Kick-off: crop-spraying multirotor drone, 40 litres

Spraying contractors want a battery multirotor for fields too wet, steep or small for a tractor. They own their aircraft, fly them daily in season and pay for every repair, so parts that break or wear must come off with ordinary hand tools. We plan 2,000 a year, at a middle price.

What it must do:
- Carry 40 litres (40 kg) of liquid, and weigh at most 55 kg with battery and no liquid.
- Spray at least 12 litres a minute, with a droplet size that the pilot can change in flight. The pilot must see how much liquid is left.
- Hover 18 minutes with an empty tank. One charge must also be enough to spray out a full tank.
- Hold its height over the crop and show the pilot the view ahead and behind.
- Come down level if one rotor drive fails with the tank empty.
- Keep a full tank in place at 3 g, upward or downward.

Size and handling:
- Ready to fly, with rotors turning, it stays within 3.5 x 3.5 m.
- It travels on a load bed 1.4 m long and 1.3 m wide. One person makes it ready there without tools.
- The filler is no higher than 1 m above the ground.
- Tank and battery come out by hand.

It must take the contractors' present battery: 68.4 V, 30 Ah, 240 A at most, 13 kg, about 135 x 275 x 300 mm. The pack hangs on shoulders at its two ends and has a downward-facing connector on one long side.

It works outdoors in rain, dust and drifting spray, and is hosed down every evening. Expect fertiliser and pesticide on every outside surface.

Processes, suppliers and layout are open.

The designer's answer:

The brief allows 55 kg plus 40 kg of liquid, so I size the lift for 95 kg. The other hard limits are the load bed, which is far smaller than the rotors need, and the 1 m filler.

**How many rotors, and where the liquid goes**

Four rotors would be the simplest. For the disc area of six 1.02 m rotors they would need 1.25 m each, which still fits in 3.5 m. But a four-rotor machine that loses one can't balance level on the other three. With six I can stop the opposite rotor too, and four carry the empty aircraft: 47 kg x 9.81 / 4 = 115 N each. I take six, at 95 x 9.81 / 6 = 155 N, rounded to 160 N.

In front of the battery the frame leaves the tank a plan of about 320 x 390 mm, on which 40 litres stand about 340 mm tall. On top of a frame at 634 mm, with neck and cap, the filler would come to over 1 m. So the tank drops through the frame: a wide shoulder above, a narrower body below. Two side beams pass it on either side, and the battery hangs behind it. The filler cap's highest edge comes to about 845 mm.

The beams are 30 x 60 x 2 box in 6063-T6, sawn and drilled. Each end frame is one A380 die casting that carries three arms; the same casting, turned round, serves nose and tail. Its tongues enter the beams, and the leg brackets are screwed through the joint. The rotors' top speed of 3,600 rpm, against about 3,000 in hover, gives 160 x 1.2² = 230 N. Three such rotors bend each beam with at most 231 N m at mid-length. With a section modulus of 5,220 mm³ that is 44 MPa.

**Getting three metres onto a load bed**

The nose and tail arms reach 573 mm from pivots 607 mm up, so they can hang straight down. The side arms reach 863 mm and would strike the ground. They fold back along the body instead. Two arms share each side, so their hinges lean differently: one arm falls, the other rises over it, and they cross the middle of the frame about 170 mm apart. The falling arm has to go first.

A side arm puts 230 N x 0.785 m = 181 N m into its hinge. One long pin would be the obvious choice, but it would cross the middle, where two power leads, two thin leads and an 8 mm hose must pass. I use two short stainless pins, one from each side, in bronze bushes at least 55.7 mm apart. Each bush takes at most 181 / 0.0557 = 3.25 kN, or 21 MPa on 18 x 8.5 mm. The leads lie as a flat bundle 18.3 mm wide in a 20 mm slot. They bend over 56 mm of free length, which gives the hose a radius of 28 / tan 50.75° + 7 = 30 mm.

An over-centre latch would be quicker than a thread, but it closes to one fixed place. A collar with an M52 x 3 thread and an 8° cone draws the open arm against its half shell. It has 4 mm of travel in reserve, so it can take up 4 x tan 8° = 0.56 mm of tolerance and wear. A wing on the collar lets a hand turn it.

The arms are bought carbon tubes, 40 x 2, bonded into turned 6061 sockets. At the socket's mouth the stress is 230 N x 705 mm / 2,160 mm³ = 75 MPa.

**Drives**

A geared motor would add wear and oil, so the rotors are driven directly by 112 mm outrunners. Ideal hover power at 95 kg is 1.36 kW a rotor. At 75 % rotor efficiency that is 1.8 kW, or 5.8 N m at 3,000 rpm; the motor gives 7 N m lasting and 16 N m peak. At top speed the need is 8.3 N m. The shaft runs in two sealed 6001 bearings. A clip under the lower one takes the lift, and a spacer passes it to the upper one and the base's lip.

The blades are glass-filled nylon mouldings that fold on steel bushes between acetal washers. An O-ring sets their friction. Each controller sits beside its motor under a finned die-cast lid. A 2 mm O-ring in a 1.5 mm groove is squeezed by 25 %, and a membrane vent evens the pressure as the lid cools under the hose.

**Spraying**

Hydraulic nozzles tie droplet size to pressure and so to flow. I use four spinning discs under the side arms, whose speed sets the droplets. Two bought plunger pumps give 7 litres a minute each, 14 in all. The liquid passes a strainer, the pumps and a two-channel flow meter, then four hoses inside the arms and drop rods.

The tank is rotomoulded HDPE with a 4 mm wall. Blow moulding would want a far dearer mould for 2,000 a year. Fittings and screw bosses are spin-welded on, so no screw pierces the wall. Four feet stand on load cells, which tell the pilot what is left. A pin through each foot ties it to the free end of its cell, so it's still weighed. At 3 g a full 44 kg tank puts 44 x 29.43 / 4 = 324 N on a foot, and a 5 mm pin bears on 20 mm of HDPE with 3.2 MPa.

**Making, wiring and repair**

At this volume, castings and mouldings pay for the brackets, motor parts, covers and controller cases. Beams, braces and drop rods are sawn from tube, and flat plates are cut by laser. Castings get draft along one pull, and only seats, threads and some of the holes are cut afterwards.

The battery socket feeds a power board in the tail. Thick leads inside the beams feed a second board in the nose. A CAN bus joins the controllers, battery, spray board, flight controller and radar. The radar hangs between the skids; cameras face both ways.

The frame goes together first, then gear, hinge roots, boards, decks and tank. The arms are built complete, propellers included, and come last; their leads are fed through the roots before the pins go in, and covers and decks are lifted once more to plug them in. A motor comes off with its clamp bolts and key screw (on a side arm the rod holder comes off first), but its three phase leads end on the controller's board, so the lid has to be opened and the leads unsoldered. A whole arm is slower to change, because its leads run to the power board under the deck.

**Check against the brief**

Three changes called for below, heavy leads that come off the controller's board without solder, tank leads that unplug by hand and a guard or a higher place for the radar, aren't in the model yet, and they hold up the release.

- 40 litres: I estimate 40.6, to be tested. The margin is thin.
- 55 kg: met on the mass budget, at 47 kg.
- 12 litres a minute: 14 by the pumps' rating; against the resistance of hoses and anti-drip valves, to be tested.
- Droplet size: adjustable by disc speed, spectrum to be tested. At 12 litres a minute a disc reaches its motor's lasting 0.1 N m at about 11,000 rpm, so the finest droplets, at 14,000 rpm, need less flow.
- Liquid left: met in steady flight, by the load cells; the reading swings while the aircraft climbs or brakes, when the flow meter's count must stand in.
- 18 minutes empty: 2,052 Wh / 6.8 kW = 18 minutes, with nothing in reserve. To be tested. The flight controller lands it before the pack is flat, so hover must take less; 30 A a rotor at 95 kg points to 12.3 kW x (47 / 95)^1.5 = 4.3 kW.
- A full tank on one charge: spraying takes 40 / 14 = 2.9 minutes. Even 230 A throughout takes 230 x 2.9 / 60 = 11 of the pack's 30 Ah, so the energy is there, but the current must be tested first. I count on 30 A a rotor at 95 kg, 180 A, plus 12 A for pumps and discs. If the drives are no better than the 6.8 kW budget implies, a full aircraft would ask 6.8 kW x (95 / 47)^1.5 / 68.4 V = 286 A, over the battery's 240 A, and the motors or blades would have to change. At top speed even 180 A becomes 180 x 1.2³ = 311 A, at which the pack may cut out in flight, so the flight controller must cap the pack's whole current, pumps and discs included, at 230 A, at some cost in climb.
- Height and view: equipment fitted, to be tested. The radar hangs only 60 mm above the ground, so stubble can reach it; a guard or a higher place has to be worked out before release.
- One drive lost: four rotors have the lift. If a side rotor fails, stopping its opposite leaves three turning one way and one the other, so the heading can't be held, and the lean of the side motors makes the turn faster. The flight controller keeps the aircraft level while it turns, with most of the lift on the nose and tail rotors to slow it, to be tested.
- 3 g: the pins and feet hold the tank upward by calculation, at 3.2 MPa against HDPE's yield of about 25 MPa. Either way the load also goes through the tank's wall, the cells and their screws, so these are to be tested. 324 N is a tenth above a 30 kg cell's range, so the cells are 50 kg ones, good for 490 N but coarser to read.
- 3.5 x 3.5 m: met, at 2.93 x 3.02 m. Neighbouring side rotors pass with only about 30 mm between their tips. The gap must be measured at full thrust, and the side arms set further apart if it shrinks.
- Load bed: met, at 1.18 m long and about 1.1 m wide with the folded blades turned outward.
- No tools: met; each of six collars takes three turns.
- Filler under 1 m: met, at 845 mm.
- Tank and battery out by hand: met for the battery. Missed for the tank, which needs four pins pulled, four leads unplugged and four hoses taken off. The flow meter's outlets have spring clamps that open by hand, but the leads' only plugs are sealed on the spray board, inside the screwed-on pan. Each lead needs a watertight plug outside it, then to be tested.
- The contractors' battery: fit not shown. Guides carry its shoulders with 0.3 mm of play, but the brief's sizes are approximate, so a pack and its connector must first be measured.
- Hand-tool repairs: met for blades and atomizer discs; missed for motors and controllers, whose heavy leads are soldered to the controller's board. Those leads must be plugged or screwed instead; the room under the lid has to be worked out. Landing loops and pumps unscrew; a drop rod comes off with its bonded holder and head, once its atomizer's lead is off the same board.
- Rain and washing: the controllers are sealed, but the boards in the frame are only sheltered, because decks and pans have no seal against it. Those boards are therefore potted, with sealed plugs and studs, and are replaced whole. To be tested. So is the stiffness of nylon blades once they have taken up water.
- Fertiliser, pesticide and dust: not shown. The motors are open to them, and solvents in sprays can crack ASA covers and polycarbonate lamp caps, so all three need exposure tests.
- Daily use: life not shown; fatigue must be calculated at the beams' rivet-nut holes, in the castings and in the blades' roots.
- Price: not costed; parts and tooling must be priced for 2,000 a year.

design.py (build123d, millimetres) builds the pieces and their assembly, and ends with product, the parts list, where each made piece names the folder of its shop programs. Its other words: bodies: what moves as one, the first standing still; joins: how the copies of a body hold; joints: a tree, each at 0 in the pose drawn; stops: copies that meet at the end of a range; cables: drawn only; order: each copy with the way it comes from, and how far; show: about six seconds of the product at work; carries: the load of its use; yearly: how many are made in a year; spec: the ratings, loads, sizes and flows of such a product; drives: what moves each axis; tools: tool points with their payload; balances: it walks, flies, swims or balances. Part 1 of 4:

FILE: design.py
"""Six-rotor crop sprayer with a 40 litre tank. The nose points to -x."""

import math
from collections import defaultdict, namedtuple
from contextlib import contextmanager
from functools import cache

from build123d import *


# ---- Centre frame (end frames, decks, pans and covers are drawn at the tail and turned round for the nose)
BEAM_W, BEAM_H, BEAM_WALL, BEAM_R, BEAM_END = 30, 60, 2, 2, 262
BEAM_Y, FRAME_LOW, FRAME_TOP, FRAME_FLOOR = 175, 574, 640, 2.5
BEAM_OUT, BEAM_TOP, BEAM_Z = BEAM_Y + BEAM_W / 2, FRAME_LOW + BEAM_H, FRAME_LOW + BEAM_H / 2
FRAME_PLAN = [(246, 156), (BEAM_END, 156), (BEAM_END, 189.6), (297, 189.6), (307, 201.9), (390, 182.7), (394, 56), (401.6, 46)]
FRAME_WALL, FRAME_FACE, FRAME_CUTTER = 3.6, 400, 16
FRAME_POSTS = [(284, 184.8), (384, 125)]  # deck above, pan below
FRAME_DRAINS, BEAM_WAY_Y, WALL_WAY_Y, WAY_LEVELS = [(376, 31)], 172.5, 144, (592, 616)  # cable and hose ways
WEB_Y, WEB_T, WEB_TOP = 47, 6, 601  # two webs under the power board take the centre arm's moment to the back wall
SPIGOT_END, SPIGOT_TOP = 214, BEAM_TOP - BEAM_WALL - 0.1
BRACKET_SCREWS = [(x, z) for x in (223, 253) for z in (586, 622)]
BRACKET_PLATE, RIVET_NUT_D, WAY_D, DECK_WAY_D, DRAIN_D = 7.5, 6, 13, 24, 7
CLINCH = {3: (4.2, 6.3, 1.5), 4: (5.4, 7.9, 2)}  # shank, body and height of the clinch nuts
DECK, GASKET = 2, 1.5
DECK_TOP = FRAME_TOP + DECK
COVER_RIM, SHELL = DECK_TOP + 1.1, 2.5
NOSE_PLAN = [(238, 198), (388, 198), (414, 70)]
TAIL_PLAN = [(245, 200), (378, 200), (398, 168), (403, 60)]
NOSE_POCKET, NOSE_POCKET_FLOOR, NOSE_WELLS = (250, 352, 57, 103), 713, [(272, 80), (326, 80)]
TAIL_POCKET, TAIL_POCKET_FLOOR, TAIL_WELLS = (302, 372, 76, 128), 707, [(318, 102), (356, 102)]
MAST, MAST_TOP = (366, 153), 751
VISOR_X, VISOR_W, VISOR_TOP = 406, 132, 683
PAN_FLOOR, PAN_GROMMETS = 481, (290, 100)
CAMERA_BACK, CAMERA_Z, LAMP_Z, CAMERA_SCREWS, UNIT_SCREWS = 366, 546, 506, (382, 11), 12
BRACKET_FOOT, BRACKET_W, DECK_WAYS = 22, 40, (360, 96)
NAMEPLATE, NAMEPLATE_X, NAMEPLATE_SCREWS = (104, 38, 1.5), -93, (46, 13)

# ---- Arms. A hinge is drawn with z along the arm and y the way it folds
TUBE_D, TUBE_WALL, TUBE_START, TUBE_PAST = 40, 2, 34, 57
SIDE_PIVOT, SIDE_SWEEP, SIDE_ARM, SIDE_BASE = (357, 236, 606.5), 13, 785, 46
CENTRE_PIVOT, CENTRE_RISE, CENTRE_ARM = (485, 0, 607), 8.5, 495
Hinge = namedtuple("Hinge", "roll skew fold")
HINGES = {"Centre": Hinge(0, 0, 98.5), "Rising": Hinge(13.5, 0, 101.5), "Falling": Hinge(-4, 8, 102.5)}
ROOT_R, ROOT_BORE, ROOT_SIDE, ROOT_TIP, ROOT_FLANGE = 29.4, 24.1, 20, 47, 7.4
ROOT_DRAFT, ROOT_BORE_DRAFT, ROOT_SWELL, ROOT_RIB = 0.6, 0.9, 0.7, 31.8
BALL_R, NECK_R, SOCKET_BORE, SOCKET_END, SOCKET_SLOT, SOCKET_SLOT_END = 23.1, 18.5, 28, 80, 20, 4
LOCK_D, LOCK_PITCH, LOCK_FROM, LOCK_TO, LOCK_TURNS = 52, 3, 49, 70, 3
COLLAR_FROM, COLLAR_TO, COLLAR_R, LOCK_CONE, LOCK_RESERVE = 39, 62, 37, 8, 4  # the cone's angle, and how far the collar can follow tolerance and wear
LUG_BORE, LUG_FLARE = 18, (2, 14)  # the bore narrows toward the ball, which leaves two thick lugs beside the slot
PIN_D, PIN_THREAD, PIN_PITCH, BUSH_D, BUSH_L, PIN_PLAY = 18, 14, 1, 20, 8.5, 0.2  # a short pin in each lug leaves the hinge's middle to the cables
PIN_HEAD, PIN_KEY = (24, 3.5), (10, 6)  # diameter and height
PIN_TIP, PIN_SEAT, PIN_REACH = 10.5, 19.3, {"Fold pin": 32.3, "Long fold pin": 34.3}  # from the hinge's middle: tip, foot of the 90 degree seat, underside of the head
POWER_LEAD_D, THIN_LEAD_D, HOSE_D = 5.5, 2.4, 8
LANES = {"plus": (6.4, -4.8), "minus": (-6.4, -4.8), "bus": (5, -8.6), "coax": (-5, -8.6), "hose": (0, -7)}  # one flat bundle on the outside of the fold
FOLD_FLEX = 28  # the bundle bends freely this far to either side of the fold's axis
LEVER_TURN = {"Centre": 62, "Rising": 90, "Falling": -90}
LOCK_CLIP = (COLLAR_TO + LOCK_TURNS * LOCK_PITCH, 1.75, 44.5)  # place, thickness and groove of the circlip that stops the collar
WHIP_AT, GROMMET_AT, STOW_TURN = 432, -240, -30

# ---- Drive, drawn with x along the arm, z up, and the origin where motor and tube axes cross
SPLIT, SIDE_MOTOR_TILT, SIDE_MOTOR_ROLL = 0.5, 3.5, 5  # the side motors lean inboard, and toward the middle of the frame
MOUNT_L, MOUNT_TOP, MOUNT_EAR, CLAMP_BOLTS = 84, 26.5, 9, (33, 26)
MOTOR_SCREWS, MOTOR_SCREW_SEAT, KEY_SCREW_SEAT = (15, 29), 16.5, 26.5
MOTOR_D, CAN_LOW, CAN_TOP, BELL_TOP = 112, 39, 69.5, 76
STATOR_D, STATOR_BORE, STATOR_LOW, STATOR_TOP = 102, 36, 40, 66
SHAFT_D, BEARING_D, BEARING_W, BEARING_TOP, SPACER_D, SPACER_BORE = 12, 28, 8, 64, 16, 12.2
JOURNAL_D, SHAFT_SEAT_D = SHAFT_D - 0.01, SHAFT_D + 0.03  # ground: g5 to slide into the 6001 bearings, and tight in the bell
HUB_SCREWS, PIVOT_Y, BLADE_Z, BLADE_EYE, BLADE_T = (9.5, 13), 38, 89, 15, 10
BLADE_BUSH, BLADE_WASHER, HUB_PLAY, HUB_TOP, HUB_SCREW_SEAT = 10, 1, 0.2, 12.5, 11
DRAG_RING, DRAG_GROOVE = (15, 2), (2.7, 1.4)  # an O-ring in the hub cap presses each blade between its washers with 160 N
# span from the pivot, leading edge, trailing edge, pitch, thickness, edge thickness, rise. The neck rises along the line of lift and centrifugal pull
BLADE_ROWS = [(10, 14, -14, 0, 6.2, 2.9, 0), (22, 14.5, -15.5, 2, 6.1, 2.9, 0), (45, 17, -24, 14, 5.9, 2.4, 1.8), (75, 22, -40, 22, 5.6, 1.2, 4.2), (110, 25, -49, 21, 5.2, 0.9, 5.8),
              (140, 25, -47, 19, 4.8, 0.9, 6.2), (200, 22, -41, 15, 4.3, 0.9, 5.8), (280, 19, -34, 12, 3.7, 0.9, 4.4), (360, 16, -26, 10, 3, 0.9, 2.7), (425, 13, -20, 8.5, 2.5, 0.9, 1.2),
              (455, 8, -17, 8, 2.1, 0.9, 0.5), (473, -2, -14, 8, 1.7, 0.9, 0)]
BLADE_BACK = 14.6
ESC_FROM, ESC_TO, ESC_W, ESC_RIM, ESC_TRAY = -192, -62, 50, 25, 2.5
ESC_CLAMP_BOLTS, ESC_LID_BOLTS, ESC_BOLT_Y, ESC_EAR = (-180, -138), (-159, -92), 29, 7
ESC_BOARD, ESC_BOARD_HOLES, ESC_BOARD_Z, ESC_CABLE_X = (120, 42), (56, 17), 30, -159
ESC_PROPS = [(x, y) for x in (1, 18.5, 35.5) for y in (-18.5, 18.5)] + [(-19, -6), (-19, 6)]  # bear the board against the thermal pads, and at mid-span
ESC_LEADS = [(-30, 5.5), (-30, -3.5)]  # plus and minus, on the board
ESC_CORNER_BOLTS, ESC_FLANGE, ESC_ROOM_R = (66.5, 25), (1.5, 2.5), 8
ESC_CORD, ESC_GROOVE, ESC_GROOVE_IN = 2, (2.7, 1.5), 0.9  # the O-ring under the housing's rim, and how far inside the wall its middle lies
LEAD_SEAL_D, LEAD_SEAL_T, LEAD_SEAL_Z, VENT_X = 20, 3, 20.5, -176
LEAD_WAYS = {"plus": (2, 5.5, POWER_LEAD_D), "minus": (2, -3.5, POWER_LEAD_D), "bus": (-4, -5.5, THIN_LEAD_D), "lamp": (7, 1, 2), "atomizer": (-5, 1, 3)}  # place in the seal, and diameter
ESC_MIDDLE, PHASE_WAYS, PHASE_Z = (ESC_FROM + ESC_TO) / 2, (7, -7, 0), 33.9
PEG_END, ESC_PEGS = -45, [(x, y) for x in (-175, -143) for y in (-11, 11)]
ROD_X, ROD_D, ROD_WALL, ROD_TOP, ROD_END = -110, 30, 1.5, -30, -268
HOLDER_RIM, HOLDER_FLOOR, HOLDER_SOCKET = -21, -51, -69
ROD_LEAN, HEAD_KINK = 5, 12  # every rod leans aft, and its head forward, so that the disc lies level in forward flight
HEAD_TOP, HEAD_WAIST, HEAD_END, ATOMIZER_END, ATOMIZER_D = -238, -296, -338, -383, 50
DISC_D, DISC_Z, SPOUT_X, SPOUT_TOP, VALVE_H = 84, -404, 32, -372, 20
ROD_SCREWS, HEAD_SCREW_Z = (-63, -249), -324
ROD_SCREW_SEAT, HEAD_SCREW_SEAT = 18.4, 28.4
HOSE_EXIT, HOSE_EXIT_WAY = (28.5, 0, -290), (0.75, 0, -0.66)
LAMP_FROM = 46

# ---- Landing gear
LEG_D, LEG_WALL, LEG_BEND = 25, 1.5, 70
LEG_TOP, LEG_LEAN, LEG_SPLAY = (233, 178, 564), 9.2, 15.5
SKID_RISE, SKID_KNEES = 22, (196, 122)
LEG_SOCKET, LEG_BOLT, LEG_BOLT_SEAT = 42, 27, 16.05
BRACE_D, BRACE_WALL, BRACE_Z, BRACE_GAPS = 16, 1.5, 172, (16, 24)
TEE_SCREWS, TEE_SCREW_SEAT = [(-17, 21), (27, 20), (0, -19.5)], 7.6
KEY_D, BRACE_KEYS = 5, (40, 42)  # moulded pegs key the clamps to their tubes; along a brace, from the radar's and the leg's axis
RADAR_D, RADAR_H, RADAR_CLAMP, RADAR_BOLTS = 100, 100, 12, [(36, 0), (0, 34), (-36, 0), (0, -34)]

# ---- Tank and battery
TANK_WALL, TANK_SEAT, TANK_TOP = 4, 662, 784
TANK_UPPER, TANK_LOWER = (-222, 101, 195), (-212, 86, 140)
TANK_FLOOR, TANK_SLOPE, TANK_LOWEST = (0, 0, 290), 7, 275
TANK_PULL = 42  # the mould opens this far round from y; the flanks of the recesses lie within it
NECK_AT, NECK_LEAN, NECK_H, FILLER_D = (-61, 140, 775), 14, 35, 88
CAP_THREAD, CAP_PITCH, RING_H = 100, 3, 19
SUMP_X, SUMP_Z, SUMP_THREAD = -158, 236, 36
BOSS_D, BOSS_H = 20, 12
CELL_CUPS, CELL_SCREWS, CUP_D = (-183, 58), (24, 38), 27
TANK_PIN_D, TANK_PIN_DROP = 5, 5.7  # a pin through each cup and foot, this far under the tank
PUMP_BOSSES, PUMP_Y, PUMP_SCREWS = [(x, y) for x in (-50, 55) for y in (-38, 38)], 76, (-25, 35)
BATTERY_X, BATTERY_Y, BATTERY_Z, BATTERY_SEAT = (106, 240), 128, (412, 709), 655
BATTERY_RAIL, SOCKET_X, SOCKET_FLANGE = (140, 204, 135), 267, 6.5
SOCKET_TAB, SOCKET_TAB_DROP, BATTERY_LOOP = (2, 12), 14, 30  # the socket's two terminal tabs, and the radius of the loop in each of its leads
GUIDE_SCREWS = (128, 216)
CLIP_W, CLIP_BORE, CLIP_LINER, CLIP_WRAP, CLIP_SCREWS = 22, 26.5, 5.9, 226, (16, 20)

# ---- Boards
BOARD_T = 1.6
POWER_BOARD, POWER_BOARD_AT, POWER_BOARD_HOLES = (100, 150), (306, 0, 604), (44, 69)
STUD_X, STUD_Y, STUD_HOLE = -38, 11, 1.45  # the two terminals
STUD_PINS = [((i - 2.5) * 2.54, (j - 2.5) * 2.54) for i in range(6) for j in range(6)]
SPRAY_BOARD, SPRAY_BOARD_AT, SPRAY_BOARD_HOLES = (64, 120), (298, 0, 493), (27, 55)
CONTROLLER_AT, CONTROLLER_FEET, DAMPER_H = 318, (46, 30), 10
RADIO_AT, RADIO_FEET = (296, 140), 36

PITCH = {3: 0.5, 4: 0.7, 5: 0.8, 6: 1}
X, Y, Z = Vector(1, 0, 0), Vector(0, 1, 0), Vector(0, 0, 1)
CUT, KEEP = Mode.SUBTRACT, Mode.INTERSECT
Hole = namedtuple("Hole", "at along d depth thread reamed fine sunk", defaults=(0, False, 0, 0))  # thread: the tapped depth; fine: its pitch, if not coarse; sunk: a countersink's diameter


# ---------------------------------------------------------------- features

def sin(a): return math.sin(math.radians(a))
def cos(a): return math.cos(math.radians(a))
def tan(a): return math.tan(math.radians(a))
def four(x, y): return [(x, y), (-x, y), (-x, -y), (x, -y)]
def rect(x0, x1, y0, y1): return [(x0, y0), (x1, y0), (x1, y1), (x0, y1)]
def paired(points): return [(p[0], -p[1], *p[2:]) for p in points[::-1]] + list(points)
def point(place, *p): return (place * Pos(*p)).position
def way(place, v): return (place * Pos(v)).position - place.position


def outline(points, r=0, inset=0, z=0):
    """A sketch through corners (x, y) or (x, y, radius), moved in by inset, with its corners rounded."""
    if sum(a[0] * b[1] - a[1] * b[0] for a, b in zip(points, points[1:] + points[:1])) < 0:
        points = points[::-1]
    corners, arcs = [Vector(p[0], p[1], z) for p in points], []
    for k, p in enumerate(corners):
        a, b = (p - corners[k - 1]).normalized(), (corners[(k + 1) % len(corners)] - p).normalized()
        turn = math.atan2(a.cross(b).Z, a.dot(b))
        p += Z.cross(a + b) * (inset / (1 + a.dot(b)))
        radius = points[k][2] if len(points[k]) > 2 else r
        radius = radius and max(radius - math.copysign(1, turn) * inset, 0.6)
        run = radius * abs(math.tan(turn / 2))
        arcs.append((p - a * run, p + (b - a).normalized() * (radius / math.cos(turn / 2) - radius), p + b * run))
    edges = []
    for arc, following in zip(arcs, arcs[1:] + arcs[:1]):
        if (arc[0] - arc[2]).length > 1e-6:
            edges.append(Edge.make_three_point_arc(*arc))
        if (arc[2] - following[0]).length > 1e-6:
            edges.append(Edge.make_line(arc[2], following[0]))
    return Face(Wire(edges))


def pad(points, r, z0, z1, draft=0, mode=Mode.ADD, inset=0, on=Plane.XY):
    """Extrudes an outline from z0 to z1; with draft it narrows toward z1."""
    sketch = outline(points, r, inset, z0)
    extrude(on * (sketch if (sketch.normal_at().Z > 0) == (z1 > z0) else -sketch), abs(z1 - z0), taper=draft, mode=mode)


def turned(profile, mode=Mode.ADD, on=Plane.XY):
    """Revolves a profile of (r, z) or (r, z, radius) about the plane's z."""
    revolve(on * (Plane.XZ * outline(profile)), Axis(on.origin, on.z_dir), mode=mode)


def posts(places, d, z0, z1, draft=0, mode=Mode.ADD, on=Plane.XY):
    """Round bosses or cored holes, d across at z0; with draft they narrow toward z1."""
    r, h = d / 2, abs(z1 - z0)
    feet = [Plane(point(on.location, x, y, z0), on.x_dir, on.z_dir * (z1 - z0)) for x, y in places]
    add([Solid.make_cone(r, r - h * tan(draft), h, f) if draft else Solid.make_cylinder(r, h, f) for f in feet], mode=mode)


def drilled(holes):
    """Cuts holes, each with its drill's point; a blind thread has a deeper core hole."""
    drills = []
    for h in holes:
        core = (h.d - PITCH[h.d]) / 2 if 0 < h.thread < h.depth else h.d / 2
        step = [(h.d / 2, h.thread), (core, h.thread)] if core < h.d / 2 else []
        mouth = [(h.sunk / 2 + 1, -1), (h.d / 2, (h.sunk - h.d) / 2)] if h.sunk else [(h.d / 2, -1)]
        profile = outline([(0, -1), *mouth, *step, (core, h.depth), (0, h.depth + 0.6 * core)])
        drills.append(Plane(h.at, z_dir=h.along) * Solid.revolve(Plane.XZ * profile, 360, Axis.Z))
    if drills:
        add(drills, mode=CUT)


def lean(a, b, z, angle):
    """The plane through the plan edge a to b at height z, leaning inward on its way up."""
    out = (Vector(*b) - Vector(*a)).cross(Z).normalized()
    return Vector(*a, z), out * cos(angle) + Z * sin(angle)


def walls(plan, z, angle):
    return [lean(a, b, z, angle) for a, b in zip(plan, plan[1:] + plan[:1])]


def ring_of(half):
    """A plan's corners anticlockwise, from its +y half listed toward +x."""
    return [(x, -y) for x, y in half] + half[::-1]


def both_sides(p, n):
    return [(Vector(p), Vector(n).normalized()), (Vector(p[0], -p[1], p[2]), Vector(n[0], -n[1], n[2]).normalized())]


def faceted(planes, r, inset=0):
    """The body inside planes (point, outward normal), moved in by inset, with its edges rounded to r."""
    body = Solid.make_box(1400, 1400, 1400, Plane((-700, -700, -200)))
    for p, n in planes:
        body = body.split(Plane(Vector(p) - Vector(n).normalized() * (inset + r), z_dir=n), Keep.BOTTOM)
    return body.offset_3d([], r, kind=Kind.ARC) if r else body


ALONG_X = Plane((0, 0, 0), Y, X)


def above(z):
    split(bisect_by=Plane.XY.offset(z), keep=Keep.TOP)


def below(z):
    split(bisect_by=Plane.XY.offset(z), keep=Keep.BOTTOM)


def tube_length(d, wall, length, holes=()):
    with BuildPart() as tube:
        with BuildSketch():
            Circle(d / 2)
            Circle(d / 2 - wall, mode=CUT)
        extrude(amount=length)
        drilled(holes)
    return tube.part


def flat_ring(d, bore, t):
    return tube_length(d, (d - bore) / 2, t)


# ---------------------------------------------------------------- where the arms lie

def side_axes(side):
    """Pivot and direction of the tail end's arm on the +y or -y side."""
    return Vector(SIDE_PIVOT[0], side * SIDE_PIVOT[1], SIDE_PIVOT[2]), Vector(sin(SIDE_SWEEP), side * cos(SIDE_SWEEP), 0)


def hinge_plane(kind):
    if kind == "Centre":
        along = Vector(cos(CENTRE_RISE), 0, sin(CENTRE_RISE))
        return Plane(CENTRE_PIVOT, -Y, along)
    side = 1 if kind == "Rising" else -1
    pivot, along = side_axes(side)
    folds = Z.cross(along) * (side * cos(HINGES[kind].roll)) + Z * sin(HINGES[kind].roll)
    return Plane(pivot, folds.cross(along), along)


def pin_way(kind):
    """The fold pins' direction in the hinge's own axes; folding turns about it."""
    return Vector(-cos(HINGES[kind].skew), 0, sin(HINGES[kind].skew))


def folded_way(kind):
    return Z.rotate(Axis((0, 0, 0), pin_way(kind)), HINGES[kind].fold)


def stowed(kind):
    """Where a folded side arm crosses the middle of the frame: (outward, up)."""
    hinge = hinge_plane(kind)
    along = way(hinge.location, folded_way(kind))
    p = hinge.origin - along * (hinge.origin.X / along.X)
    return abs(p.Y), p.Z


def root_seat(kind):
    """The face on which a root's flange sits, in the hinge's own axes."""
    if kind == "Centre":
        return Plane((0, 0, (FRAME_FACE - CENTRE_PIVOT[0]) / cos(CENTRE_RISE)), X, (0, sin(CENTRE_RISE), cos(CENTRE_RISE)))
    return Plane.XY.offset(-SIDE_BASE)


def root_way(kind):
    """The middle of the cable way in that face."""
    return root_seat(kind).location * Pos(0, -5 * (kind == "Centre"))


def motor_lean(kind):
    """A motor's axes in its drive's."""
    return Location() if kind == "Centre" else Rot(SIDE_MOTOR_ROLL * (1 if kind == "Falling" else -1), 0, 0) * Rot(0, -SIDE_MOTOR_TILT, 0)


def root_screws(kind):
    return [(x, y) for x in (-38, 38) for y in (-29, 9)] if kind == "Centre" else four(19, 31.5)


LOOP = Plane((0, LEG_TOP[1], LEG_TOP[2]), X, Vector(0, -cos(LEG_LEAN), -sin(LEG_LEAN)))  # the +y landing loop lies in it
LEG_UP = way(LOOP.location, Vector(-sin(LEG_SPLAY), cos(LEG_SPLAY), 0))
LEG = Plane(LEG_TOP, LOOP.z_dir.cross(LEG_UP), LEG_UP)
TEE_AT = Vector(LEG_TOP) - LEG_UP * ((LEG_TOP[2] - BRACE_Z) / LEG_UP.Z)
BRACE_WAY = Vector(-TEE_AT.X, -TEE_AT.Y, 0).normalized()
TEE_ANGLE = LEG_UP.get_angle(BRACE_WAY)
BRACE_L = math.hypot(TEE_AT.X, TEE_AT.Y) - sum(BRACE_GAPS)
NECK = Plane(NECK_AT, X, (0, sin(NECK_LEAN), cos(NECK_LEAN))).offset(NECK_H)
TANK_UNDER = Plane(TANK_FLOOR, (cos(TANK_SLOPE), 0, sin(TANK_SLOPE)), (-sin(TANK_SLOPE), 0, cos(TANK_SLOPE)))


# ---------------------------------------------------------------- centre frame

def cell_screws():
    return [cup + math.copysign(s, -cup) for cup in CELL_CUPS for s in CELL_SCREWS]


def beam_holes(side):
    """In the frame's axes, with the beam's middle on y = 0 and its outer face toward side."""
    face, inward = side * BEAM_W / 2, -side * Y
    holes = [Hole((s * x, face, z), inward, 5.5, 3) for x, z in BRACKET_SCREWS for s in (-1, 1)]
    holes += [Hole((x, face, BEAM_Z + z), inward, RIVET_NUT_D, 3) for x, z in four(*CLIP_SCREWS)]
    holes += [Hole((NAMEPLATE_X + x, face, BEAM_Z + z), inward, 2.4, 3) for x, z in four(*NAMEPLATE_SCREWS)]
    return holes + [Hole((x, 0, BEAM_TOP), -Z, RIVET_NUT_D, 3) for x in (*cell_screws(), *GUIDE_SCREWS)]


@cache
def make_side_beam(side):
    with BuildPart() as beam:
        with BuildSketch(Plane.YZ):
            with Locations((0, BEAM_Z)):
                RectangleRounded(BEAM_W, BEAM_H, BEAM_R)
                Rectangle(BEAM_W - 2 * BEAM_WALL, BEAM_H - 2 * BEAM_WALL, mode=CUT)
        extrude(amount=BEAM_END, both=True)
        drilled(beam_holes(side))
    return beam.part


def frame_passes():
    """The cutter's straight runs along the spigots and the three root seats, climb milling."""
    r, runs = FRAME_CUTTER / 2, []
    for side in (1, -1):
        pivot, along = side_axes(side)
        seat, across = pivot - along * (SIDE_BASE - r), along.cross(Z) * side
        y = side * (BEAM_OUT - BEAM_WALL - 0.05 + r)
        runs += [run[::side] for run in ([(SPIGOT_END - r - 3, y), (272, y)], [(p.X, p.Y) for p in (seat - across * 56, seat + across * 56)])]
    return runs + [[(FRAME_FACE + r, 62), (FRAME_FACE + r, -62)]]


def board_posts(at, holes):
    return [(at[0] + x, at[1] + y) for x, y in four(*holes)]


def frame_holes():
    holes = []
    for kind in HINGES:
        seat = hinge_plane(kind).location * root_seat(kind).location
        holes += [Hole(point(seat, x, y, 0), -way(seat, Z), 5, 12, 12) for x, y in root_screws(kind)]
        holes += [Hole((hinge_plane(kind).location * root_way(kind)).position, -way(seat, Z), DECK_WAY_D, 6)]
    for side in (1, -1):
        holes += [Hole((x, side * (BEAM_OUT - BEAM_WALL), z), -side * Y, 5, 10, 10) for x, z in BRACKET_SCREWS]
        holes += [Hole((x, side * y, z), X, WAY_D, 6) for x, y in ((BEAM_END, BEAM_WAY_Y), (FRAME_PLAN[0][0], WALL_WAY_Y)) for z in WAY_LEVELS]
    for x, y in paired(FRAME_POSTS):
        holes += [Hole((x, y, FRAME_TOP), -Z, 4, 13, 10), Hole((x, y, FRAME_LOW), Z, 4, 13, 10)]
    holes += [Hole((x, y, FRAME_LOW), Z, 4, 10, 10) for x, y in paired([CAMERA_SCREWS])]
    return holes + [Hole((x, y, POWER_BOARD_AT[2]), -Z, 3, 11, 8) for x, y in board_posts(POWER_BOARD_AT, POWER_BOARD_HOLES)]


def frame_room():
    """The inside of an end frame."""
    floor = FRAME_LOW + FRAME_FLOOR
    with BuildPart() as room:
        pad(paired(FRAME_PLAN), 2.5 + FRAME_WALL / 3, FRAME_TOP, floor, 1, inset=FRAME_WALL)
        for side in (1, -1):
            # pads behind the seats carry the root screws
            pivot, along = side_axes(side)
            seat = Plane(Vector(pivot.X, pivot.Y, 0) - along * SIDE_BASE, along, Z)
            for s in (-1, 1):
                pad(rect(-8.6, 6, s * 21, s * 52), 2.5, floor, FRAME_TOP, 1, CUT, on=seat)
            pad(rect(FRAME_FACE - 8.6, FRAME_FACE + 6, side * 29, side * 60), 2.5, floor, FRAME_TOP, 1, CUT)
            pad([(x, side * y) for x, y in ((BEAM_END, 180), (300.5, 180), (307.5, 192), (307.5, 210), (BEAM_END, 210))], 2.5, floor, FRAME_TOP, 1, CUT)
            pad(rect(BEAM_END - 4, BEAM_END + 8, side * 150, side * 164), 2.5, floor, FRAME_TOP, 1, CUT)
            x, y = FRAME_POSTS[1]
            pad(rect(x - 4.6, x + 17, side * (y - 4.6), side * (y + 4.6)), 4, floor, FRAME_TOP, 1, CUT)
    return room.part


def frame_web(y):
    with BuildPart() as web:
        pad(rect(FRAME_PLAN[0][0] + 2, FRAME_FACE - 5, y - WEB_T / 2, y + WEB_T / 2), 0, FRAME_LOW + 1, FRAME_TOP, 1)
        pad([(240, 586), (310, WEB_TOP), (362, WEB_TOP, 20), (388, FRAME_TOP - 4), (FRAME_FACE, FRAME_TOP - 4), (FRAME_FACE, FRAME_LOW), (240, FRAME_LOW)], 0, -100, 100, mode=KEEP, on=Plane.XZ)
    return web.part


@cache
def make_end_frame(raw=False):
    floor, plan = FRAME_LOW + FRAME_FLOOR, paired(FRAME_PLAN)
    with BuildPart() as frame:
        pad(plan, 2.5, SPIGOT_TOP, FRAME_LOW, 1)
        pad(plan, 2.5, SPIGOT_TOP, FRAME_TOP, 1)
        add(frame_room(), mode=CUT)
        for side in (1, -1):
            # two tongues reach into each side beam
            for y0, y1 in ((162.4, 166), (181.4, 189.4)):
                pad(rect(SPIGOT_END, BEAM_END + 3, side * y0, side * y1), 1.6, SPIGOT_TOP, FRAME_LOW + BEAM_WALL + 0.1, 0.8)
        add([frame_web(side * WEB_Y) for side in (1, -1)])
        posts(board_posts(POWER_BOARD_AT, POWER_BOARD_HOLES), 7.8, floor, POWER_BOARD_AT[2], 1.2)
        posts(paired([CAMERA_SCREWS]), 9, floor, floor + 5, 2)
        for y0, y1 in ((-160, -88), (-30, 30), (88, 160)):
            pad(rect(278, 350, y0, y1), 12, floor, FRAME_LOW, 3, CUT)
        posts(paired(FRAME_DRAINS), DRAIN_D, floor, FRAME_LOW, 3, CUT)
        if not raw:
            with BuildSketch(Plane.XY.offset(FRAME_LOW - 1)):
                for a, b in frame_passes():
                    SlotArc(Edge.make_line(a, b), FRAME_CUTTER)
            extrude(amount=FRAME_TOP - FRAME_LOW + 2, mode=CUT)
            drilled(frame_holes())
    return frame.part


def leg_bracket_holes(hand):
    frame = LEG.location.inverse()
    holes = [Hole(point(frame, x, BEAM_OUT + BRACKET_PLATE, z), way(frame, -Y), 5.5, BRACKET_PLATE + 2) for x, z in BRACKET_SCREWS]
    holes += [Hole((0, 0, -LEG_SOCKET), Z, LEG_D + 0.1, LEG_SOCKET - 4), Hole((17, 0, -LEG_BOLT), -X, 5.5, 36)]
    flip = lambda v: Vector(Vector(v).X, hand * Vector(v).Y, Vector(v).Z)
    return [h._replace(at=flip(h.at), along=flip(h.along)) for h in holes]


@cache
def make_leg_bracket(hand, raw=False):
    """Drawn along its leg: a plate on the beam's side, a shelf under it, and the leg's socket."""
    frame = Plane(LEG.location.inverse())
    with BuildPart() as bracket:
        pad(rect(SPIGOT_END, BEAM_END, BEAM_OUT - BEAM_W - 4, BEAM_OUT + BRACKET_PLATE), 0, FRAME_LOW - BRACKET_PLATE, FRAME_LOW, on=frame)
        pad(rect(SPIGOT_END, BEAM_END, BEAM_OUT, BEAM_OUT + BRACKET_PLATE), 0, FRAME_LOW, BEAM_TOP, on=frame)
        socket, core = (Solid.make_cone(*radii, LEG_SOCKET + 16, Plane.XY.offset(-LEG_SOCKET)) for radii in ((15.8, 16.5), (12.1, 11.4)))
        add(socket.split(frame.offset(FRAME_LOW - 2), Keep.BOTTOM))
        add(core.split(frame.offset(FRAME_LOW - 3), Keep.BOTTOM), mode=CUT)
        if hand < 0:
            mirror(about=Plane.XZ, mode=Mode.REPLACE)
        if not raw:
            drilled(leg_bracket_holes(hand))
    return bracket.part


def loop_corners():
    drop = (LEG_TOP[2] - LEG_D / 2) / cos(LEG_LEAN)
    half = [(LEG_TOP[0] + 4 * tan(LEG_SPLAY), -4), (LEG_TOP[0] + drop * tan(LEG_SPLAY), -drop), (SKID_KNEES[0], -drop), (SKID_KNEES[1], SKID_RISE - drop)]
    return half + [(-x, y) for x, y in half[::-1]]


def loop_holes():
    x, y = LEG_TOP[0] + LEG_BOLT * sin(LEG_SPLAY), -LEG_BOLT * cos(LEG_SPLAY)
    across = [Vector(s * cos(LEG_SPLAY), sin(LEG_SPLAY), 0) for s in (1, -1)]
    return [Hole(Vector(s * x, y, 0) + a * (LEG_D / 2), -a, 5.5, LEG_D + 2) for s, a in zip((1, -1), across)]


@cache
def make_landing_loop():
    with BuildPart() as loop:
        with BuildLine() as path:
            FilletPolyline(*loop_corners(), radius=LEG_BEND)
        with BuildSketch(Plane(path.line @ 0, z_dir=path.line % 0)):
            Circle(LEG_D / 2)
            Circle(LEG_D / 2 - LEG_WALL, mode=CUT)
        sweep()
        drilled(loop_holes())
    return loop.part


def brace_holes():
    """For the pegs of the radar clamp and, square to them, those of the tee."""
    spots = (X, BRACE_KEYS[0] - BRACE_GAPS[0]), (Y, BRACE_L + BRACE_GAPS[1] - BRACE_KEYS[1])
    return [Hole(out * (BRACE_D / 2) + Z * z, -out, KEY_D + 0.6, BRACE_D + 1) for out, z in spots]


@cache
def make_brace():
    return tube_length(BRACE_D, BRACE_WALL, BRACE_L, brace_holes())


def key_pegs(spots, r, wall):
    """Pegs that reach from a clamp's seat of radius r through the tube's wall."""
    posts(spots, KEY_D, r + 0.5, r - wall - 0.5, 1.5)


@cache
def make_tee_half(hand):
    """Half of the clamp between leg (x) and brace; the screws pass through one hand and bite in the other."""
    brace = Plane((0, 0, 0), Z, (cos(TEE_ANGLE), sin(TEE_ANGLE), 0))
    with BuildPart() as half:
        turned([(0, -32), (15, -32), (15.5, -29), (15.5, 29), (15, 32), (0, 32)], on=ALONG_X)
        turned([(0, 0), (11, 0), (11, 52), (12, 53), (12, 59), (11, 62), (0, 62)], on=brace)
        above(SPLIT)
        pad([(-28, 10), (-24, 24), (6, 46), (26, 40), (33, 24), (30, 10), (9, -12), (5, -24), (-5, -24), (-9, -12)], 3, SPLIT, 3.2, 2)
        posts(TEE_SCREWS, 8, 3, TEE_SCREW_SEAT if hand > 0 else 9, 1.5)
        posts([(0, 0)], LEG_D, -40, 40, mode=CUT, on=ALONG_X)
        turned([(0, 16), (7.6, 16), (8, 20), (8, 70), (0, 70)], CUT, brace)
        key_pegs([(BRACE_KEYS[1] * cos(TEE_ANGLE), BRACE_KEYS[1] * sin(TEE_ANGLE))], BRACE_D / 2, BRACE_WALL)
        posts(TEE_SCREWS, 3.9 if hand > 0 else 3, 0, 10, 0.5, CUT)
        if hand < 0:
            mirror(about=Plane.XZ, mode=Mode.REPLACE)
    return half.part


@cache
def make_radar_clamp():
    """One of two like halves that hold the four braces and carry the radar."""
    braces = [Plane((0, 0, 0), Z, (BRACE_WAY.X, s * BRACE_WAY.Y, 0)) for s in (1, -1)]
    with BuildPart() as half:
        for brace in braces:
            turned([(0, -58), (10.3, -58), (10.8, -55), (10.8, 55), (10.3, 58), (0, 58)], on=brace)
        above(SPLIT)
        r = RADAR_D / 2
        turned([(0, SPLIT), (r, SPLIT), (r - 0.3, RADAR_CLAMP), (r - 2.5, RADAR_CLAMP), (r - 2.8, 3.2), (0, 3.2)])
        posts(RADAR_BOLTS, 10, 3, RADAR_CLAMP, 1.5)
        for brace in braces:
            posts([(0, 0)], BRACE_D, -60, 60, mode=CUT, on=brace)
        key_pegs(four(BRACE_KEYS[0] * BRACE_WAY.X, BRACE_KEYS[0] * BRACE_WAY.Y), BRACE_D / 2, BRACE_WALL)
        posts(RADAR_BOLTS, 4.8, 0, 13, 0.6, CUT)
        posts(paired([(0, 21)]), 8.6, 0, 13, 0.6, CUT)  # cable way
    return half.part


def clip_foot():
    return Plane((BEAM_OUT, BEAM_Z, 0), Y, X)


def clip_holes():
    return [Hole((BEAM_OUT + 4.1, BEAM_Z + y, z), -X, 4.5, 6) for z, y in four(*CLIP_SCREWS)]


def c_sketch(centre, outer, inner, wrap=CLIP_WRAP):
    """A C that is open toward +x."""
    at = lambda r, a: Vector(centre[0] - r * cos(a), centre[1] + r * sin(a), 0)
    h = wrap / 2
    return Face(Wire([Edge.make_three_point_arc(at(outer, h), at(outer, 0), at(outer, -h)), Edge.make_line(at(outer, -h), at(inner, -h)),
                      Edge.make_three_point_arc(at(inner, -h), at(inner, 0), at(inner, h)), Edge.make_line(at(inner, h), at(outer, h))]))


def clip_ring():
    return 254, (stowed("Rising")[1] + stowed("Falling")[1]) / 2


@cache
def make_stowage_clip(raw=False):
    """Drawn with x outward and y up: a cradle for each folded arm, and a ring for the blade strap between them."""
    high, low = stowed("Rising"), stowed("Falling")
    ring, h = clip_ring(), CLIP_W / 2
    ring_r = (high[1] - low[1]) / 2 - CLIP_BORE - 6.5
    spine = [(BEAM_OUT + 1, FRAME_LOW + 2), (low[0] - 29, low[1] + 4), (low[0] - 8, low[1] + 12), (high[0] - 8, high[1] - 12), (high[0] - 29, high[1] - 4), (BEAM_OUT + 1, BEAM_TOP - 2)]
    with BuildPart() as clip:
        pad(spine, 3, 0, h - 1, 1)
        pad(spine, 4.5, h, 1.5, 1, CUT, 2.6)
        posts([ring], 2 * ring_r, 0, h, 1)
        posts([ring], 2 * ring_r - 6, h, 1.5, 1, CUT)
        pad([(ring[0] + 40 * cos(22.5 + 45 * k), ring[1] + 40 * sin(22.5 + 45 * k)) for k in range(8)], 5, 0, 7, 1)
        pad([(ring[0] + 37 * cos(22.5 + 45 * k), ring[1] + 37 * sin(22.5 + 45 * k)) for k in range(8)], 3, 7, 0, 1, CUT)
        for x, y in (high, low):
            posts([(x, y)], 2 * CLIP_BORE + 7.4, 0, h, 1)
            posts([(x, y)], 2 * CLIP_BORE + 0.2, h, 0, 0.52, CUT)
            jaw = 1.2 * CLIP_BORE * cos(180 - CLIP_WRAP / 2), 1.2 * CLIP_BORE * sin(CLIP_WRAP / 2)
            pad([(x, y), (x + jaw[0], y + jaw[1]), (x + 34, y + 22), (x + 34, y - 22), (x + jaw[0], y - jaw[1])], 0, h, 0, 1, CUT)
        pad(rect(BEAM_OUT, BEAM_OUT + 4.2, FRAME_LOW + 1, BEAM_TOP - 1), 1, 0, 22, 0.5)
        mirror(about=Plane.XY)
        if not raw:
            drilled(clip_holes())
    return clip.part


@cache
def make_clip_liner():
    """Its mouth is 2 mm narrower than the tube, which snaps in."""
    with BuildPart() as liner:
        extrude(c_sketch((0, 0), CLIP_BORE, CLIP_BORE - CLIP_LINER), CLIP_W / 2 - 2, both=True)
    return liner.part


@cache
def make_battery_guide():
    """Drawn on the +y beam: a foot on the beam's top and a channel round the battery's rail."""
    x0, x1, y = BATTERY_RAIL[0] - 0.3, BATTERY_RAIL[1] + 0.3, BATTERY_RAIL[2] + 0.3
    channel = [(x0, BATTERY_Y + 1), (x0, y), (x1, y), (x1, BATTERY_Y + 1), (x1 + 3.4, BATTERY_Y + 1), (x1 + 3.4, y + 3.4), (x0 - 3.4, y + 3.4), (x0 - 3.4, BATTERY_Y + 1)]
    with BuildPart() as guide:
        pad(channel, 0, BEAM_TOP, BATTERY_SEAT, 0.8)
        pad(channel, 0, BEAM_TOP, FRAME_LOW, 0.6)
        pad([(x0 - 3, y + 1), (x1 + 3, y + 1), (GUIDE_SCREWS[1] + 9, 160), (GUIDE_SCREWS[1] + 9, BEAM_OUT - 2), (GUIDE_SCREWS[0] - 9, BEAM_OUT - 2), (GUIDE_SCREWS[0] - 9, 160)], 2, BEAM_TOP, BEAM_TOP + 3.2, 2)
        for k in range(5):
            x = x0 + (x1 - x0) * k / 4
            pad(rect(x - 1.2, x + 1.2, y + 2, BEAM_OUT - 8), 0, BEAM_TOP + 3, BATTERY_SEAT - 3, 0.8)
        pad(rect(x0 - 1, x1 + 1, 165, 167.4), 0, BEAM_TOP + 3, BATTERY_SEAT - 6, 0.8)
        posts([(x, BEAM_Y) for x in GUIDE_SCREWS], 4.6, BEAM_TOP, BEAM_TOP + 4, 1, CUT)
    return guide.part


@cache
def make_nameplate():
    with BuildPart() as plate:
        with BuildSketch():
            RectangleRounded(*NAMEPLATE[:2], 3)
            with Locations(*four(*NAMEPLATE_SCREWS)):
                Circle(1.7, mode=CUT)
        extrude(amount=NAMEPLATE[2])
    return plate.part


# ---------------------------------------------------------------- covers, decks and pans

def nose_planes():
    plan = ring_of(NOSE_PLAN)
    planes = walls(plan, COVER_RIM, 3) + [((0, 0, 600), -Z), ((240, 0, 724), (0.07, 0, 1))]
    planes += both_sides((240, 50, 724), (0.07, 0.085, 1)) + both_sides((240, 194, 702), (0.04, 0.75, 0.66))
    return planes + [((356, 0, 716), (0.5, 0, 0.87))] + both_sides((356, 70, 715), (0.5, 0.13, 0.87))


def tail_planes():
    plan = ring_of(TAIL_PLAN)
    planes = walls(plan, COVER_RIM, 3) + [((0, 0, 600), -Z), ((0, 0, 711), Z), ((380, 0, 711), (0.72, 0, 0.7))]
    return planes + both_sides((300, 140, 711), (0, 0.1, 1)) + both_sides((300, 196, 700), (0, 0.75, 0.66)) + both_sides((384, 186, 688), (0.68, 0.43, 0.6))


def cover_pockets(pocket, floor, inset):
    """Cuts the two pockets for the inserts, or, with the wall as inset, their bulges in the room under them."""
    x0, x1, y0, y1 = pocket
    for side in (1, -1):
        pad(rect(x0, x1, side * y0, side * y1), 3, floor + 20, floor - inset, 1.5, CUT, -inset - 20 * tan(1.5))


def cover_wells(wells, floor):
    posts(paired(wells), 15.6, floor - 1, DECK_TOP, 1)
    posts(paired(wells), 11.6, floor + 0.1, DECK_TOP + SHELL, 1, CUT)
    posts(paired(wells), 4.5, DECK_TOP - 1, DECK_TOP + 4, mode=CUT)


def nose_body(inset):
    with BuildPart() as body:
        add(faceted(nose_planes(), 6 - inset, inset))
        posts(paired([MAST]), 52 - 2 * inset, 680, MAST_TOP - inset, 4)
        fillet(body.edges().filter_by(GeomType.CIRCLE).group_by(Axis.Z)[-1], 3.2 - inset)
        cover_pockets(NOSE_POCKET, NOSE_POCKET_FLOOR, inset)
    return body.part


@cache
def make_nose_cover():
    with BuildPart() as cover:
        add(nose_body(0))
        add(nose_body(SHELL), mode=CUT)
        above(COVER_RIM)
        cover_wells(NOSE_WELLS, NOSE_POCKET_FLOOR)
        w = VISOR_W / 2 - 2
        pad([(-w, 630), (w, 630), (w - 8, VISOR_TOP - 3, 4), (8 - w, VISOR_TOP - 3, 4)], 0, 400, 420, mode=CUT, on=ALONG_X)
        posts(paired([MAST]), 10.5, MAST_TOP - 4, MAST_TOP + 1, mode=CUT)
    return cover.part


def tail_body(inset):
    notch = walls(ring_of([(200, 72), (274, 72), (290, 54)]), COVER_RIM, -3) + [((0, 0, 560), -Z), ((0, 0, 800), Z)]
    scoop = both_sides((0, 44, 707), (0, 0.6, -0.8)) + [((0, 0, 707), -Z), ((0, 0, 800), Z), ((230, 0, 0), -X), ((440, 0, 0), X)]
    with BuildPart() as body:
        add(faceted(tail_planes(), 7 - inset, inset))
        add(faceted(notch, 4 + inset, -inset), mode=CUT)
        add(faceted(scoop, 3 + inset, -inset), mode=CUT)
        cover_pockets(TAIL_POCKET, TAIL_POCKET_FLOOR, inset)
    return body.part


@cache
def make_tail_cover():
    with BuildPart() as cover:
        add(tail_body(0))
        add(tail_body(SHELL), mode=CUT)
        above(COVER_RIM)
        cover_wells(TAIL_WELLS, TAIL_POCKET_FLOOR)
    return cover.part


def insert_plugs(wells):
    """Soft, hollow plugs that are 0.5 tight in the screw wells."""
    posts(wells, 12.1, 0, -6, 1)
    posts(wells, 8.5, -6, 0, 1, CUT)


@cache
def make_nose_insert():
    x0, x1, y0, y1 = NOSE_POCKET
    w = (y1 - y0) / 2 - 0.3
    with BuildPart() as insert:
        pad(rect(x0 + 0.6, x1 - 0.3, -w, w), 2.6, 0, 2.5, 2)
        for k in range(7):
            y = (k - 3) * (2 * w - 5) / 6
            pad(rect(x0 + 3, x1 - 1, y - 1.2, y + 1.2), 0, 2, 11, 1.5)
        split(bisect_by=Plane((x0, 0, 9.5), z_dir=(0.03, 0, 1)), keep=Keep.BOTTOM)
        split(bisect_by=Plane((x1, 0, 2.6), z_dir=(0.4, 0, 1)), keep=Keep.BOTTOM)
        insert_plugs([(x, 0) for x, _ in NOSE_WELLS])
    return insert.part

@cache
def make_tail_insert():
    x0, x1, y0, y1 = TAIL_POCKET
    with BuildPart() as insert:
        pad(rect(x0 + 0.6, x1 - 0.3, (y0 - y1) / 2 + 0.3, (y1 - y0) / 2 - 0.3), 2.6, 0, 3.4, 2)
        insert_plugs([(x, 0) for x, _ in TAIL_WELLS])
    return insert.part


def deck_sketch(nose):
    """The flat of a deck, without the nose deck's visor."""
    plan = NOSE_PLAN[:-1] + [(412.5, 74, 2), (VISOR_X - 7, 74, 1), (VISOR_X - 7, VISOR_W / 2, 1), (VISOR_X - 2 * DECK, VISOR_W / 2, 0)] if nose else TAIL_PLAN
    with BuildSketch() as flat:
        add(outline(paired(plan), 6))
        holes = [(p, 4.5) for p in paired(FRAME_POSTS)] + [(p, CLINCH[4][0]) for p in paired(NOSE_WELLS if nose else TAIL_WELLS)]
        if nose:
            holes += [(p, DECK_WAY_D) for p in paired([DECK_WAYS])] + [(p, CLINCH[3][0]) for p in deck_feet()]
        else:
            holes += [((SOCKET_X, 0), 26)] + [(p, 4.5) for p in paired([(SOCKET_X, 44)])]
        for p, d in holes:
            with Locations(p):
                Circle(d / 2, mode=CUT)
    return flat.sketch


def deck_feet():
    return [(CONTROLLER_AT + x, y) for x, y in four(*CONTROLLER_FEET)] + [(RADIO_AT[0] + s * RADIO_FEET, RADIO_AT[1]) for s in (-1, 1)]


def bent_leg(x, z, length, width, way_up, r=DECK, t=DECK):
    """Adds a square bend that starts at x on a sheet whose underside is at z, and the leg after it; way_up is its side."""
    top = z + (length if way_up > 0 else t - length)
    outer, inner = (z, z + t) if way_up > 0 else (z + t, z)
    side = Plane((0, 0, 0), X, -Y)
    pad([(x, outer), (x + r + t, outer, r + t), (x + r + t, top), (x + r, top), (x + r, inner, r), (x, inner)], 0, -width / 2, width / 2, on=side)


@cache
def make_deck(nose):
    with BuildPart() as deck:
        extrude(deck_sketch(nose), DECK, Z)
        if nose:
            bent_leg(VISOR_X - 2 * DECK, 0, VISOR_TOP - FRAME_TOP, VISOR_W, 1)
    return deck.part


@cache
def make_cover_gasket(nose):
    """Foam strip under a cover's rim. It stops at the nose's visor, where the cover breathes."""
    plan = paired(NOSE_PLAN) if nose else paired([(288.5, 54), (273, 71), (245, 71)] + TAIL_PLAN)
    with BuildPart() as gasket:
        pad(plan, 6, 0, GASKET, inset=0.3)
        pad(plan, 6, 0, GASKET, mode=CUT, inset=5.5)
        if nose:
            pad(rect(390, 420, -76, 76), 0, 0, GASKET, mode=CUT)
    return gasket.part


def pan_body(inset):
    half = [(248, 122), (280, 175), (378, 175), (380, 75)]
    plan = ring_of(half)
    planes = [lean(a, b, FRAME_LOW, -3 if a[0] == b[0] == half[0][0] else -8) for a, b in zip(plan, plan[1:] + plan[:1])]
    planes += [((0, 0, PAN_FLOOR), -Z), ((0, 0, 620), Z), ((372, 0, 512), (0.85, 0, -0.53))] + both_sides((300, 167, 505), (0, 0.87, -0.5))
    recess = walls(ring_of([(358, 42), (420, 112)]), FRAME_LOW, 8) + [((0, 0, 400), -Z), ((0, 0, 640), Z)]
    with BuildPart() as body:
        add(faceted(planes, 10 - inset, inset))
        add(faceted(recess, 6 + inset, -inset), mode=CUT)
    return body.part


@cache
def make_belly_pan():
    flange = paired([(247.5, 127), (265, 151), (275, 190), (300, 190), (386, 179), (391, 76), (361.5, 42)])
    bosses = board_posts(SPRAY_BOARD_AT, SPRAY_BOARD_HOLES)
    with BuildPart() as pan:
        add(pan_body(0))
        below(FRAME_LOW - 1)
        pad(flange, 3, FRAME_LOW, FRAME_LOW - SHELL, 2)
        add(pan_body(SHELL), mode=CUT)
        posts(bosses, 6.6, PAN_FLOOR + 2, SPRAY_BOARD_AT[2], 1)
        posts(bosses, 2.4, SPRAY_BOARD_AT[2], PAN_FLOOR + SHELL, 0.5, CUT)
        posts(paired(FRAME_POSTS), 5.4, FRAME_LOW - SHELL, FRAME_LOW, mode=CUT)
        posts(paired([PAN_GROMMETS]), 16, PAN_FLOOR - 1, PAN_FLOOR + 4, mode=CUT)  # cable ways
    return pan.part


def bracket_leg_holes(lamp):
    """Height and diameter of each pair: the camera's screws, and the lamp's clinch nuts."""
    return [(CAMERA_Z, 3.4), (LAMP_Z, CLINCH[3][0])][:1 + lamp]


def bracket_foot_screws():
    return paired([(CAMERA_BACK + DECK - CAMERA_SCREWS[0], CAMERA_SCREWS[1])])


def camera_bracket_drop(lamp):
    return FRAME_LOW - (LAMP_Z if lamp else CAMERA_Z) + 12


@cache
def make_camera_bracket(lamp):
    """Drawn with its foot on z = 0 and pointing outboard (-x); the leg hangs from it."""
    w = BRACKET_W / 2
    with BuildPart() as bracket:
        pad([(-BRACKET_FOOT, -w, 4), (0, -w), (0, w), (-BRACKET_FOOT, w, 4)], 0, 0, DECK)
        bent_leg(0, 0, camera_bracket_drop(lamp), BRACKET_W, -1)
        posts(bracket_foot_screws(), 4.5, -1, 3, mode=CUT)
        for z, d in bracket_leg_holes(lamp):
            posts([(y, z - FRAME_LOW + DECK) for y in (-UNIT_SCREWS, UNIT_SCREWS)], d, 0, 5, mode=CUT, on=ALONG_X)
    return bracket.part


# ---------------------------------------------------------------- tank and pumps

def chamfered_plan(x0, x1, y, c):
    return ring_of([(x0, y - c), (x0 + c, y), (x1 - c, y), (x1, y - c)])


def blended(body, tool, r, mode=Mode.ADD):
    """Adds or cuts a tool, and rounds the seam."""
    add(tool, mode=mode)
    if r > 0:
        fillet(new_edges(body, tool, combined=BuildPart._get_context().part), r)


def tank_body(inset):
    upper_plan, lower_plan = chamfered_plan(*TANK_UPPER, 22), chamfered_plan(*TANK_LOWER, 25)
    upper = walls(upper_plan, TANK_SEAT, 1.5) + walls(upper_plan, 727, 31) + [((0, 0, TANK_SEAT), -Z), ((0, 0, TANK_TOP), Z)]
    lower = walls(lower_plan, TANK_SEAT, -0.6) + [((0, 0, 700), Z), (TANK_FLOOR, -TANK_UNDER.z_dir), ((0, 0, TANK_LOWEST), -Z), ((TANK_LOWER[0], 0, 300), (-0.8, 0, -0.6))]
    lower += both_sides((-190, TANK_LOWER[2], 362), (-0.22, 0.7, -0.68))
    heel = walls(ring_of([(20, 120), (114, 120)]), 300, 1.5) + [((0, 0, TANK_FLOOR[2] + 14), -TANK_UNDER.z_dir), ((114, 0, 352), (0.7, 0, 0.7)), ((0, 0, 420), Z)]
    front, side = TANK_PULL - 1, 89 - TANK_PULL
    notch = both_sides((-206, 43, 0), (cos(front), sin(front), 0)) + [((-206, 0, 720), (0.94, 0, -0.34)), ((-300, 0, 0), -X), ((-222, 0, 684), (0.7, 0, -0.7)), ((0, 0, 860), Z)]
    groove = both_sides((-198, 33, 0), (cos(front), sin(front), 0)) + [((-198, 0, 0), X), ((-260, 0, 0), -X), ((-198, 0, 296), (0.7, 0, -0.7)), ((-198, 0, 600), (0.7, 0, 0.7))]
    with BuildPart() as body:
        add(faceted(upper, 11 - inset, inset))
        blended(body.part, faceted(lower, 11 - inset, inset), 4 + inset)
        blended(body.part, faceted(heel, 9 - inset, inset), 4 + inset)
        blended(body.part, faceted(notch, 6 + inset, -inset), 7 - inset, CUT)
        blended(body.part, faceted(groove, 6 + inset, -inset), 7 - inset, CUT)
        for s in (1, -1):
            y = s * (TANK_LOWER[2] - 9)
            window = [((0, y, 0), -s * Y), ((0, s * 156, 0), s * Y), ((-70, y, 0), (-sin(side), -cos(side) * s, 0)), ((18, y, 0), (sin(side), -cos(side) * s, 0)), ((0, y, 420), (0, -0.64 * s, -0.77)), ((0, y, 498), (0, -0.64 * s, 0.77))]
            blended(body.part, faceted(window, 6 + inset, -inset), 7 - inset, CUT)
        for on, r0, r1, h, flare in ((NECK, 50, 53, 80, 12), (Plane((SUMP_X, 0, SUMP_Z), X, -Z), 25, 36, 60, 3)):
            stub = Solid.revolve(Plane.XZ * outline([(0, -inset), (r1 - inset - (r1 - r0), -inset, 6 - inset), (r1 - inset, -h), (0, -h)]), 360, Axis.Z)
            blended(body.part, on * stub, flare + inset)
    return body.part


def tank_holes():
    return [Hole(NECK.origin, -NECK.z_dir, FILLER_D, TANK_WALL + 2), Hole((SUMP_X, 0, SUMP_Z), Z, 24, TANK_WALL + 2)]


@cache
def make_tank():
    with BuildPart() as tank:
        add(tank_body(0))
        add(tank_body(TANK_WALL), mode=CUT)
        drilled(tank_holes())
    return tank.part


FILLER_RING = [(41, -3), (FILLER_D / 2 - 0.1, -3), (FILLER_D / 2 - 0.1, 0), (47, 0), (47, 6), (CAP_THREAD / 2 - 2, 6), (CAP_THREAD / 2, 8), (CAP_THREAD / 2, RING_H - 2), (CAP_THREAD / 2 - 2, RING_H),
               (42.5, RING_H), (42.5, RING_H - 2), (41, RING_H - 2)]
SUMP_RING = [(9, -3), (11.9, -3), (11.9, 0), (19, 0), (19, 3), (16.5, 3), (16.5, 6.5), (SUMP_THREAD / 2, 8), (SUMP_THREAD / 2, 16.5), (16.5, 18), (9, 18)]
WELD_BOSS = [(1.65, 0), (BOSS_D / 2, 0), (BOSS_D / 2 - 0.1, BOSS_H - 0.6), (BOSS_D / 2 - 0.6, BOSS_H), (7.6, BOSS_H), (7.4, 2.5, 0.8), (4.7, 2.5, 0.8), (4.5, BOSS_H), (1.75, BOSS_H)]


def revolved(profile):
    with BuildPart() as piece:
        turned(profile)
    return piece.part


@cache
def make_filler_ring():
    """Spin-welded into the tank's neck."""
    return revolved(FILLER_RING)


@cache
def make_sump_ring():
    """Spin-welded into the sump."""
    return revolved(SUMP_RING)


@cache
def make_weld_boss():
    """Spin-welded to the tank as a screw boss, so that no screw goes through its wall."""
    return revolved(WELD_BOSS)


TANK_FOOT = [(0, 0), (BOSS_D / 2, 0), (BOSS_D / 2, BOSS_H - 1), (BOSS_D / 2 - 1, BOSS_H), (0, BOSS_H)]


def foot_holes():
    return [Hole((0, BOSS_D / 2, TANK_PIN_DROP), -Y, TANK_PIN_D + 1, BOSS_D + 1)]


@cache
def make_tank_foot():
    """Spin-welded under the tank's shoulder, and stopped with its hole across the beam."""
    with BuildPart() as foot:
        turned(TANK_FOOT)
        drilled(foot_holes())
    return foot.part


CAP_ROOF, CAP_RELIEF, CAP_RIM = RING_H + 1.6, RING_H + 1.1, 1


@cache
def make_filler_cap(raw=False):
    """Its thread is chased after moulding."""
    top, r = CAP_ROOF + 3, CAP_THREAD / 2
    with BuildPart() as cap:
        turned([(0, top), (r + 2.55, top, 3), (r + 2.75, CAP_RIM), (r - 1.75, CAP_RIM), (r - 1.95, CAP_ROOF), (0, CAP_ROOF)])
        for k in range(2, 23):
            pad(rect(-r - 5.4, -r - 1, -1.5, 1.5), 0.9, CAP_RIM, top - 5, 1, on=Plane.XY.rotated((0, 0, 15 * k)))
        pad([(-r - 1, -10.2), (-r - 32, -8, 7), (-r - 32, 8, 7), (-r - 1, 10.2)], 0, CAP_RIM, top - 6, 1.5)  # eye for the tether
        pad([(-r - 2.6, -8.2), (-r - 29, -5.4), (-r - 29, 5.4), (-r - 2.6, 8.2)], 1.2, top - 6, CAP_RIM, 0.8, CUT)
        posts([(0, 0)], 6, CAP_ROOF, top, mode=CUT)
        posts(four(4.5, 4.5), 3, CAP_ROOF, top, mode=CUT)  # air comes in here, past the vent's umbrella
        if not raw:
            posts([(0, 0)], CAP_THREAD, CAP_RIM, CAP_RELIEF, mode=CUT)
    return cap.part


@cache
def make_cap_seal():
    return flat_ring(CAP_THREAD + 0.2, 82, 2)


def pump_plate_holes():
    screws = [(x, s * PUMP_Y) for x in PUMP_SCREWS for s in (-1, 1)] + [(x, 0) for x in (-15, 25)]
    return PUMP_BOSSES + screws


@cache
def make_pump_plate():
    with BuildPart() as plate:
        with BuildSketch():
            add(outline(paired([(-62, 48), (-36, 90), (46, 90), (67, 48)]), 8))
            with Locations(*pump_plate_holes()):
                Circle(2.25, mode=CUT)
            with Locations(*paired([(3, 40)])):
                SlotOverall(64, 28, mode=CUT)
        extrude(amount=DECK)
    return plate.part


# ---------------------------------------------------------------- folding arms

def d_section(r, side, corner, z):
    """Half round on -y, square with round corners on +y."""
    p = lambda x, y: Vector(x, y, z)
    k = corner * (1 - math.sqrt(0.5))
    return Face(Wire([Edge.make_three_point_arc(p(-r, 0), p(0, -r), p(r, 0)), Edge.make_line(p(r, 0), p(r, side - corner)),
                      Edge.make_three_point_arc(p(r, side - corner), p(r - k, side - k), p(r - corner, side)), Edge.make_line(p(r - corner, side), p(corner - r, side)),
                      Edge.make_three_point_arc(p(corner - r, side), p(k - r, side - k), p(-r, side - corner)), Edge.make_line(p(-r, side - corner), p(-r, 0))]))


def fold_stop(kind):
    """Height of the root's sill, on which the socket's neck lands when the arm is folded."""
    t, z = folded_way(kind), -24
    y = ROOT_SIDE + (COLLAR_FROM - z) * tan(ROOT_DRAFT)
    return (y * t.Z - (NECK_R + 0.02) * math.hypot(t.Y, t.Z)) / t.Y


def lock_cone(z, play=0):
    return ROOT_R + play - (z - COLLAR_FROM) * tan(LOCK_CONE), z
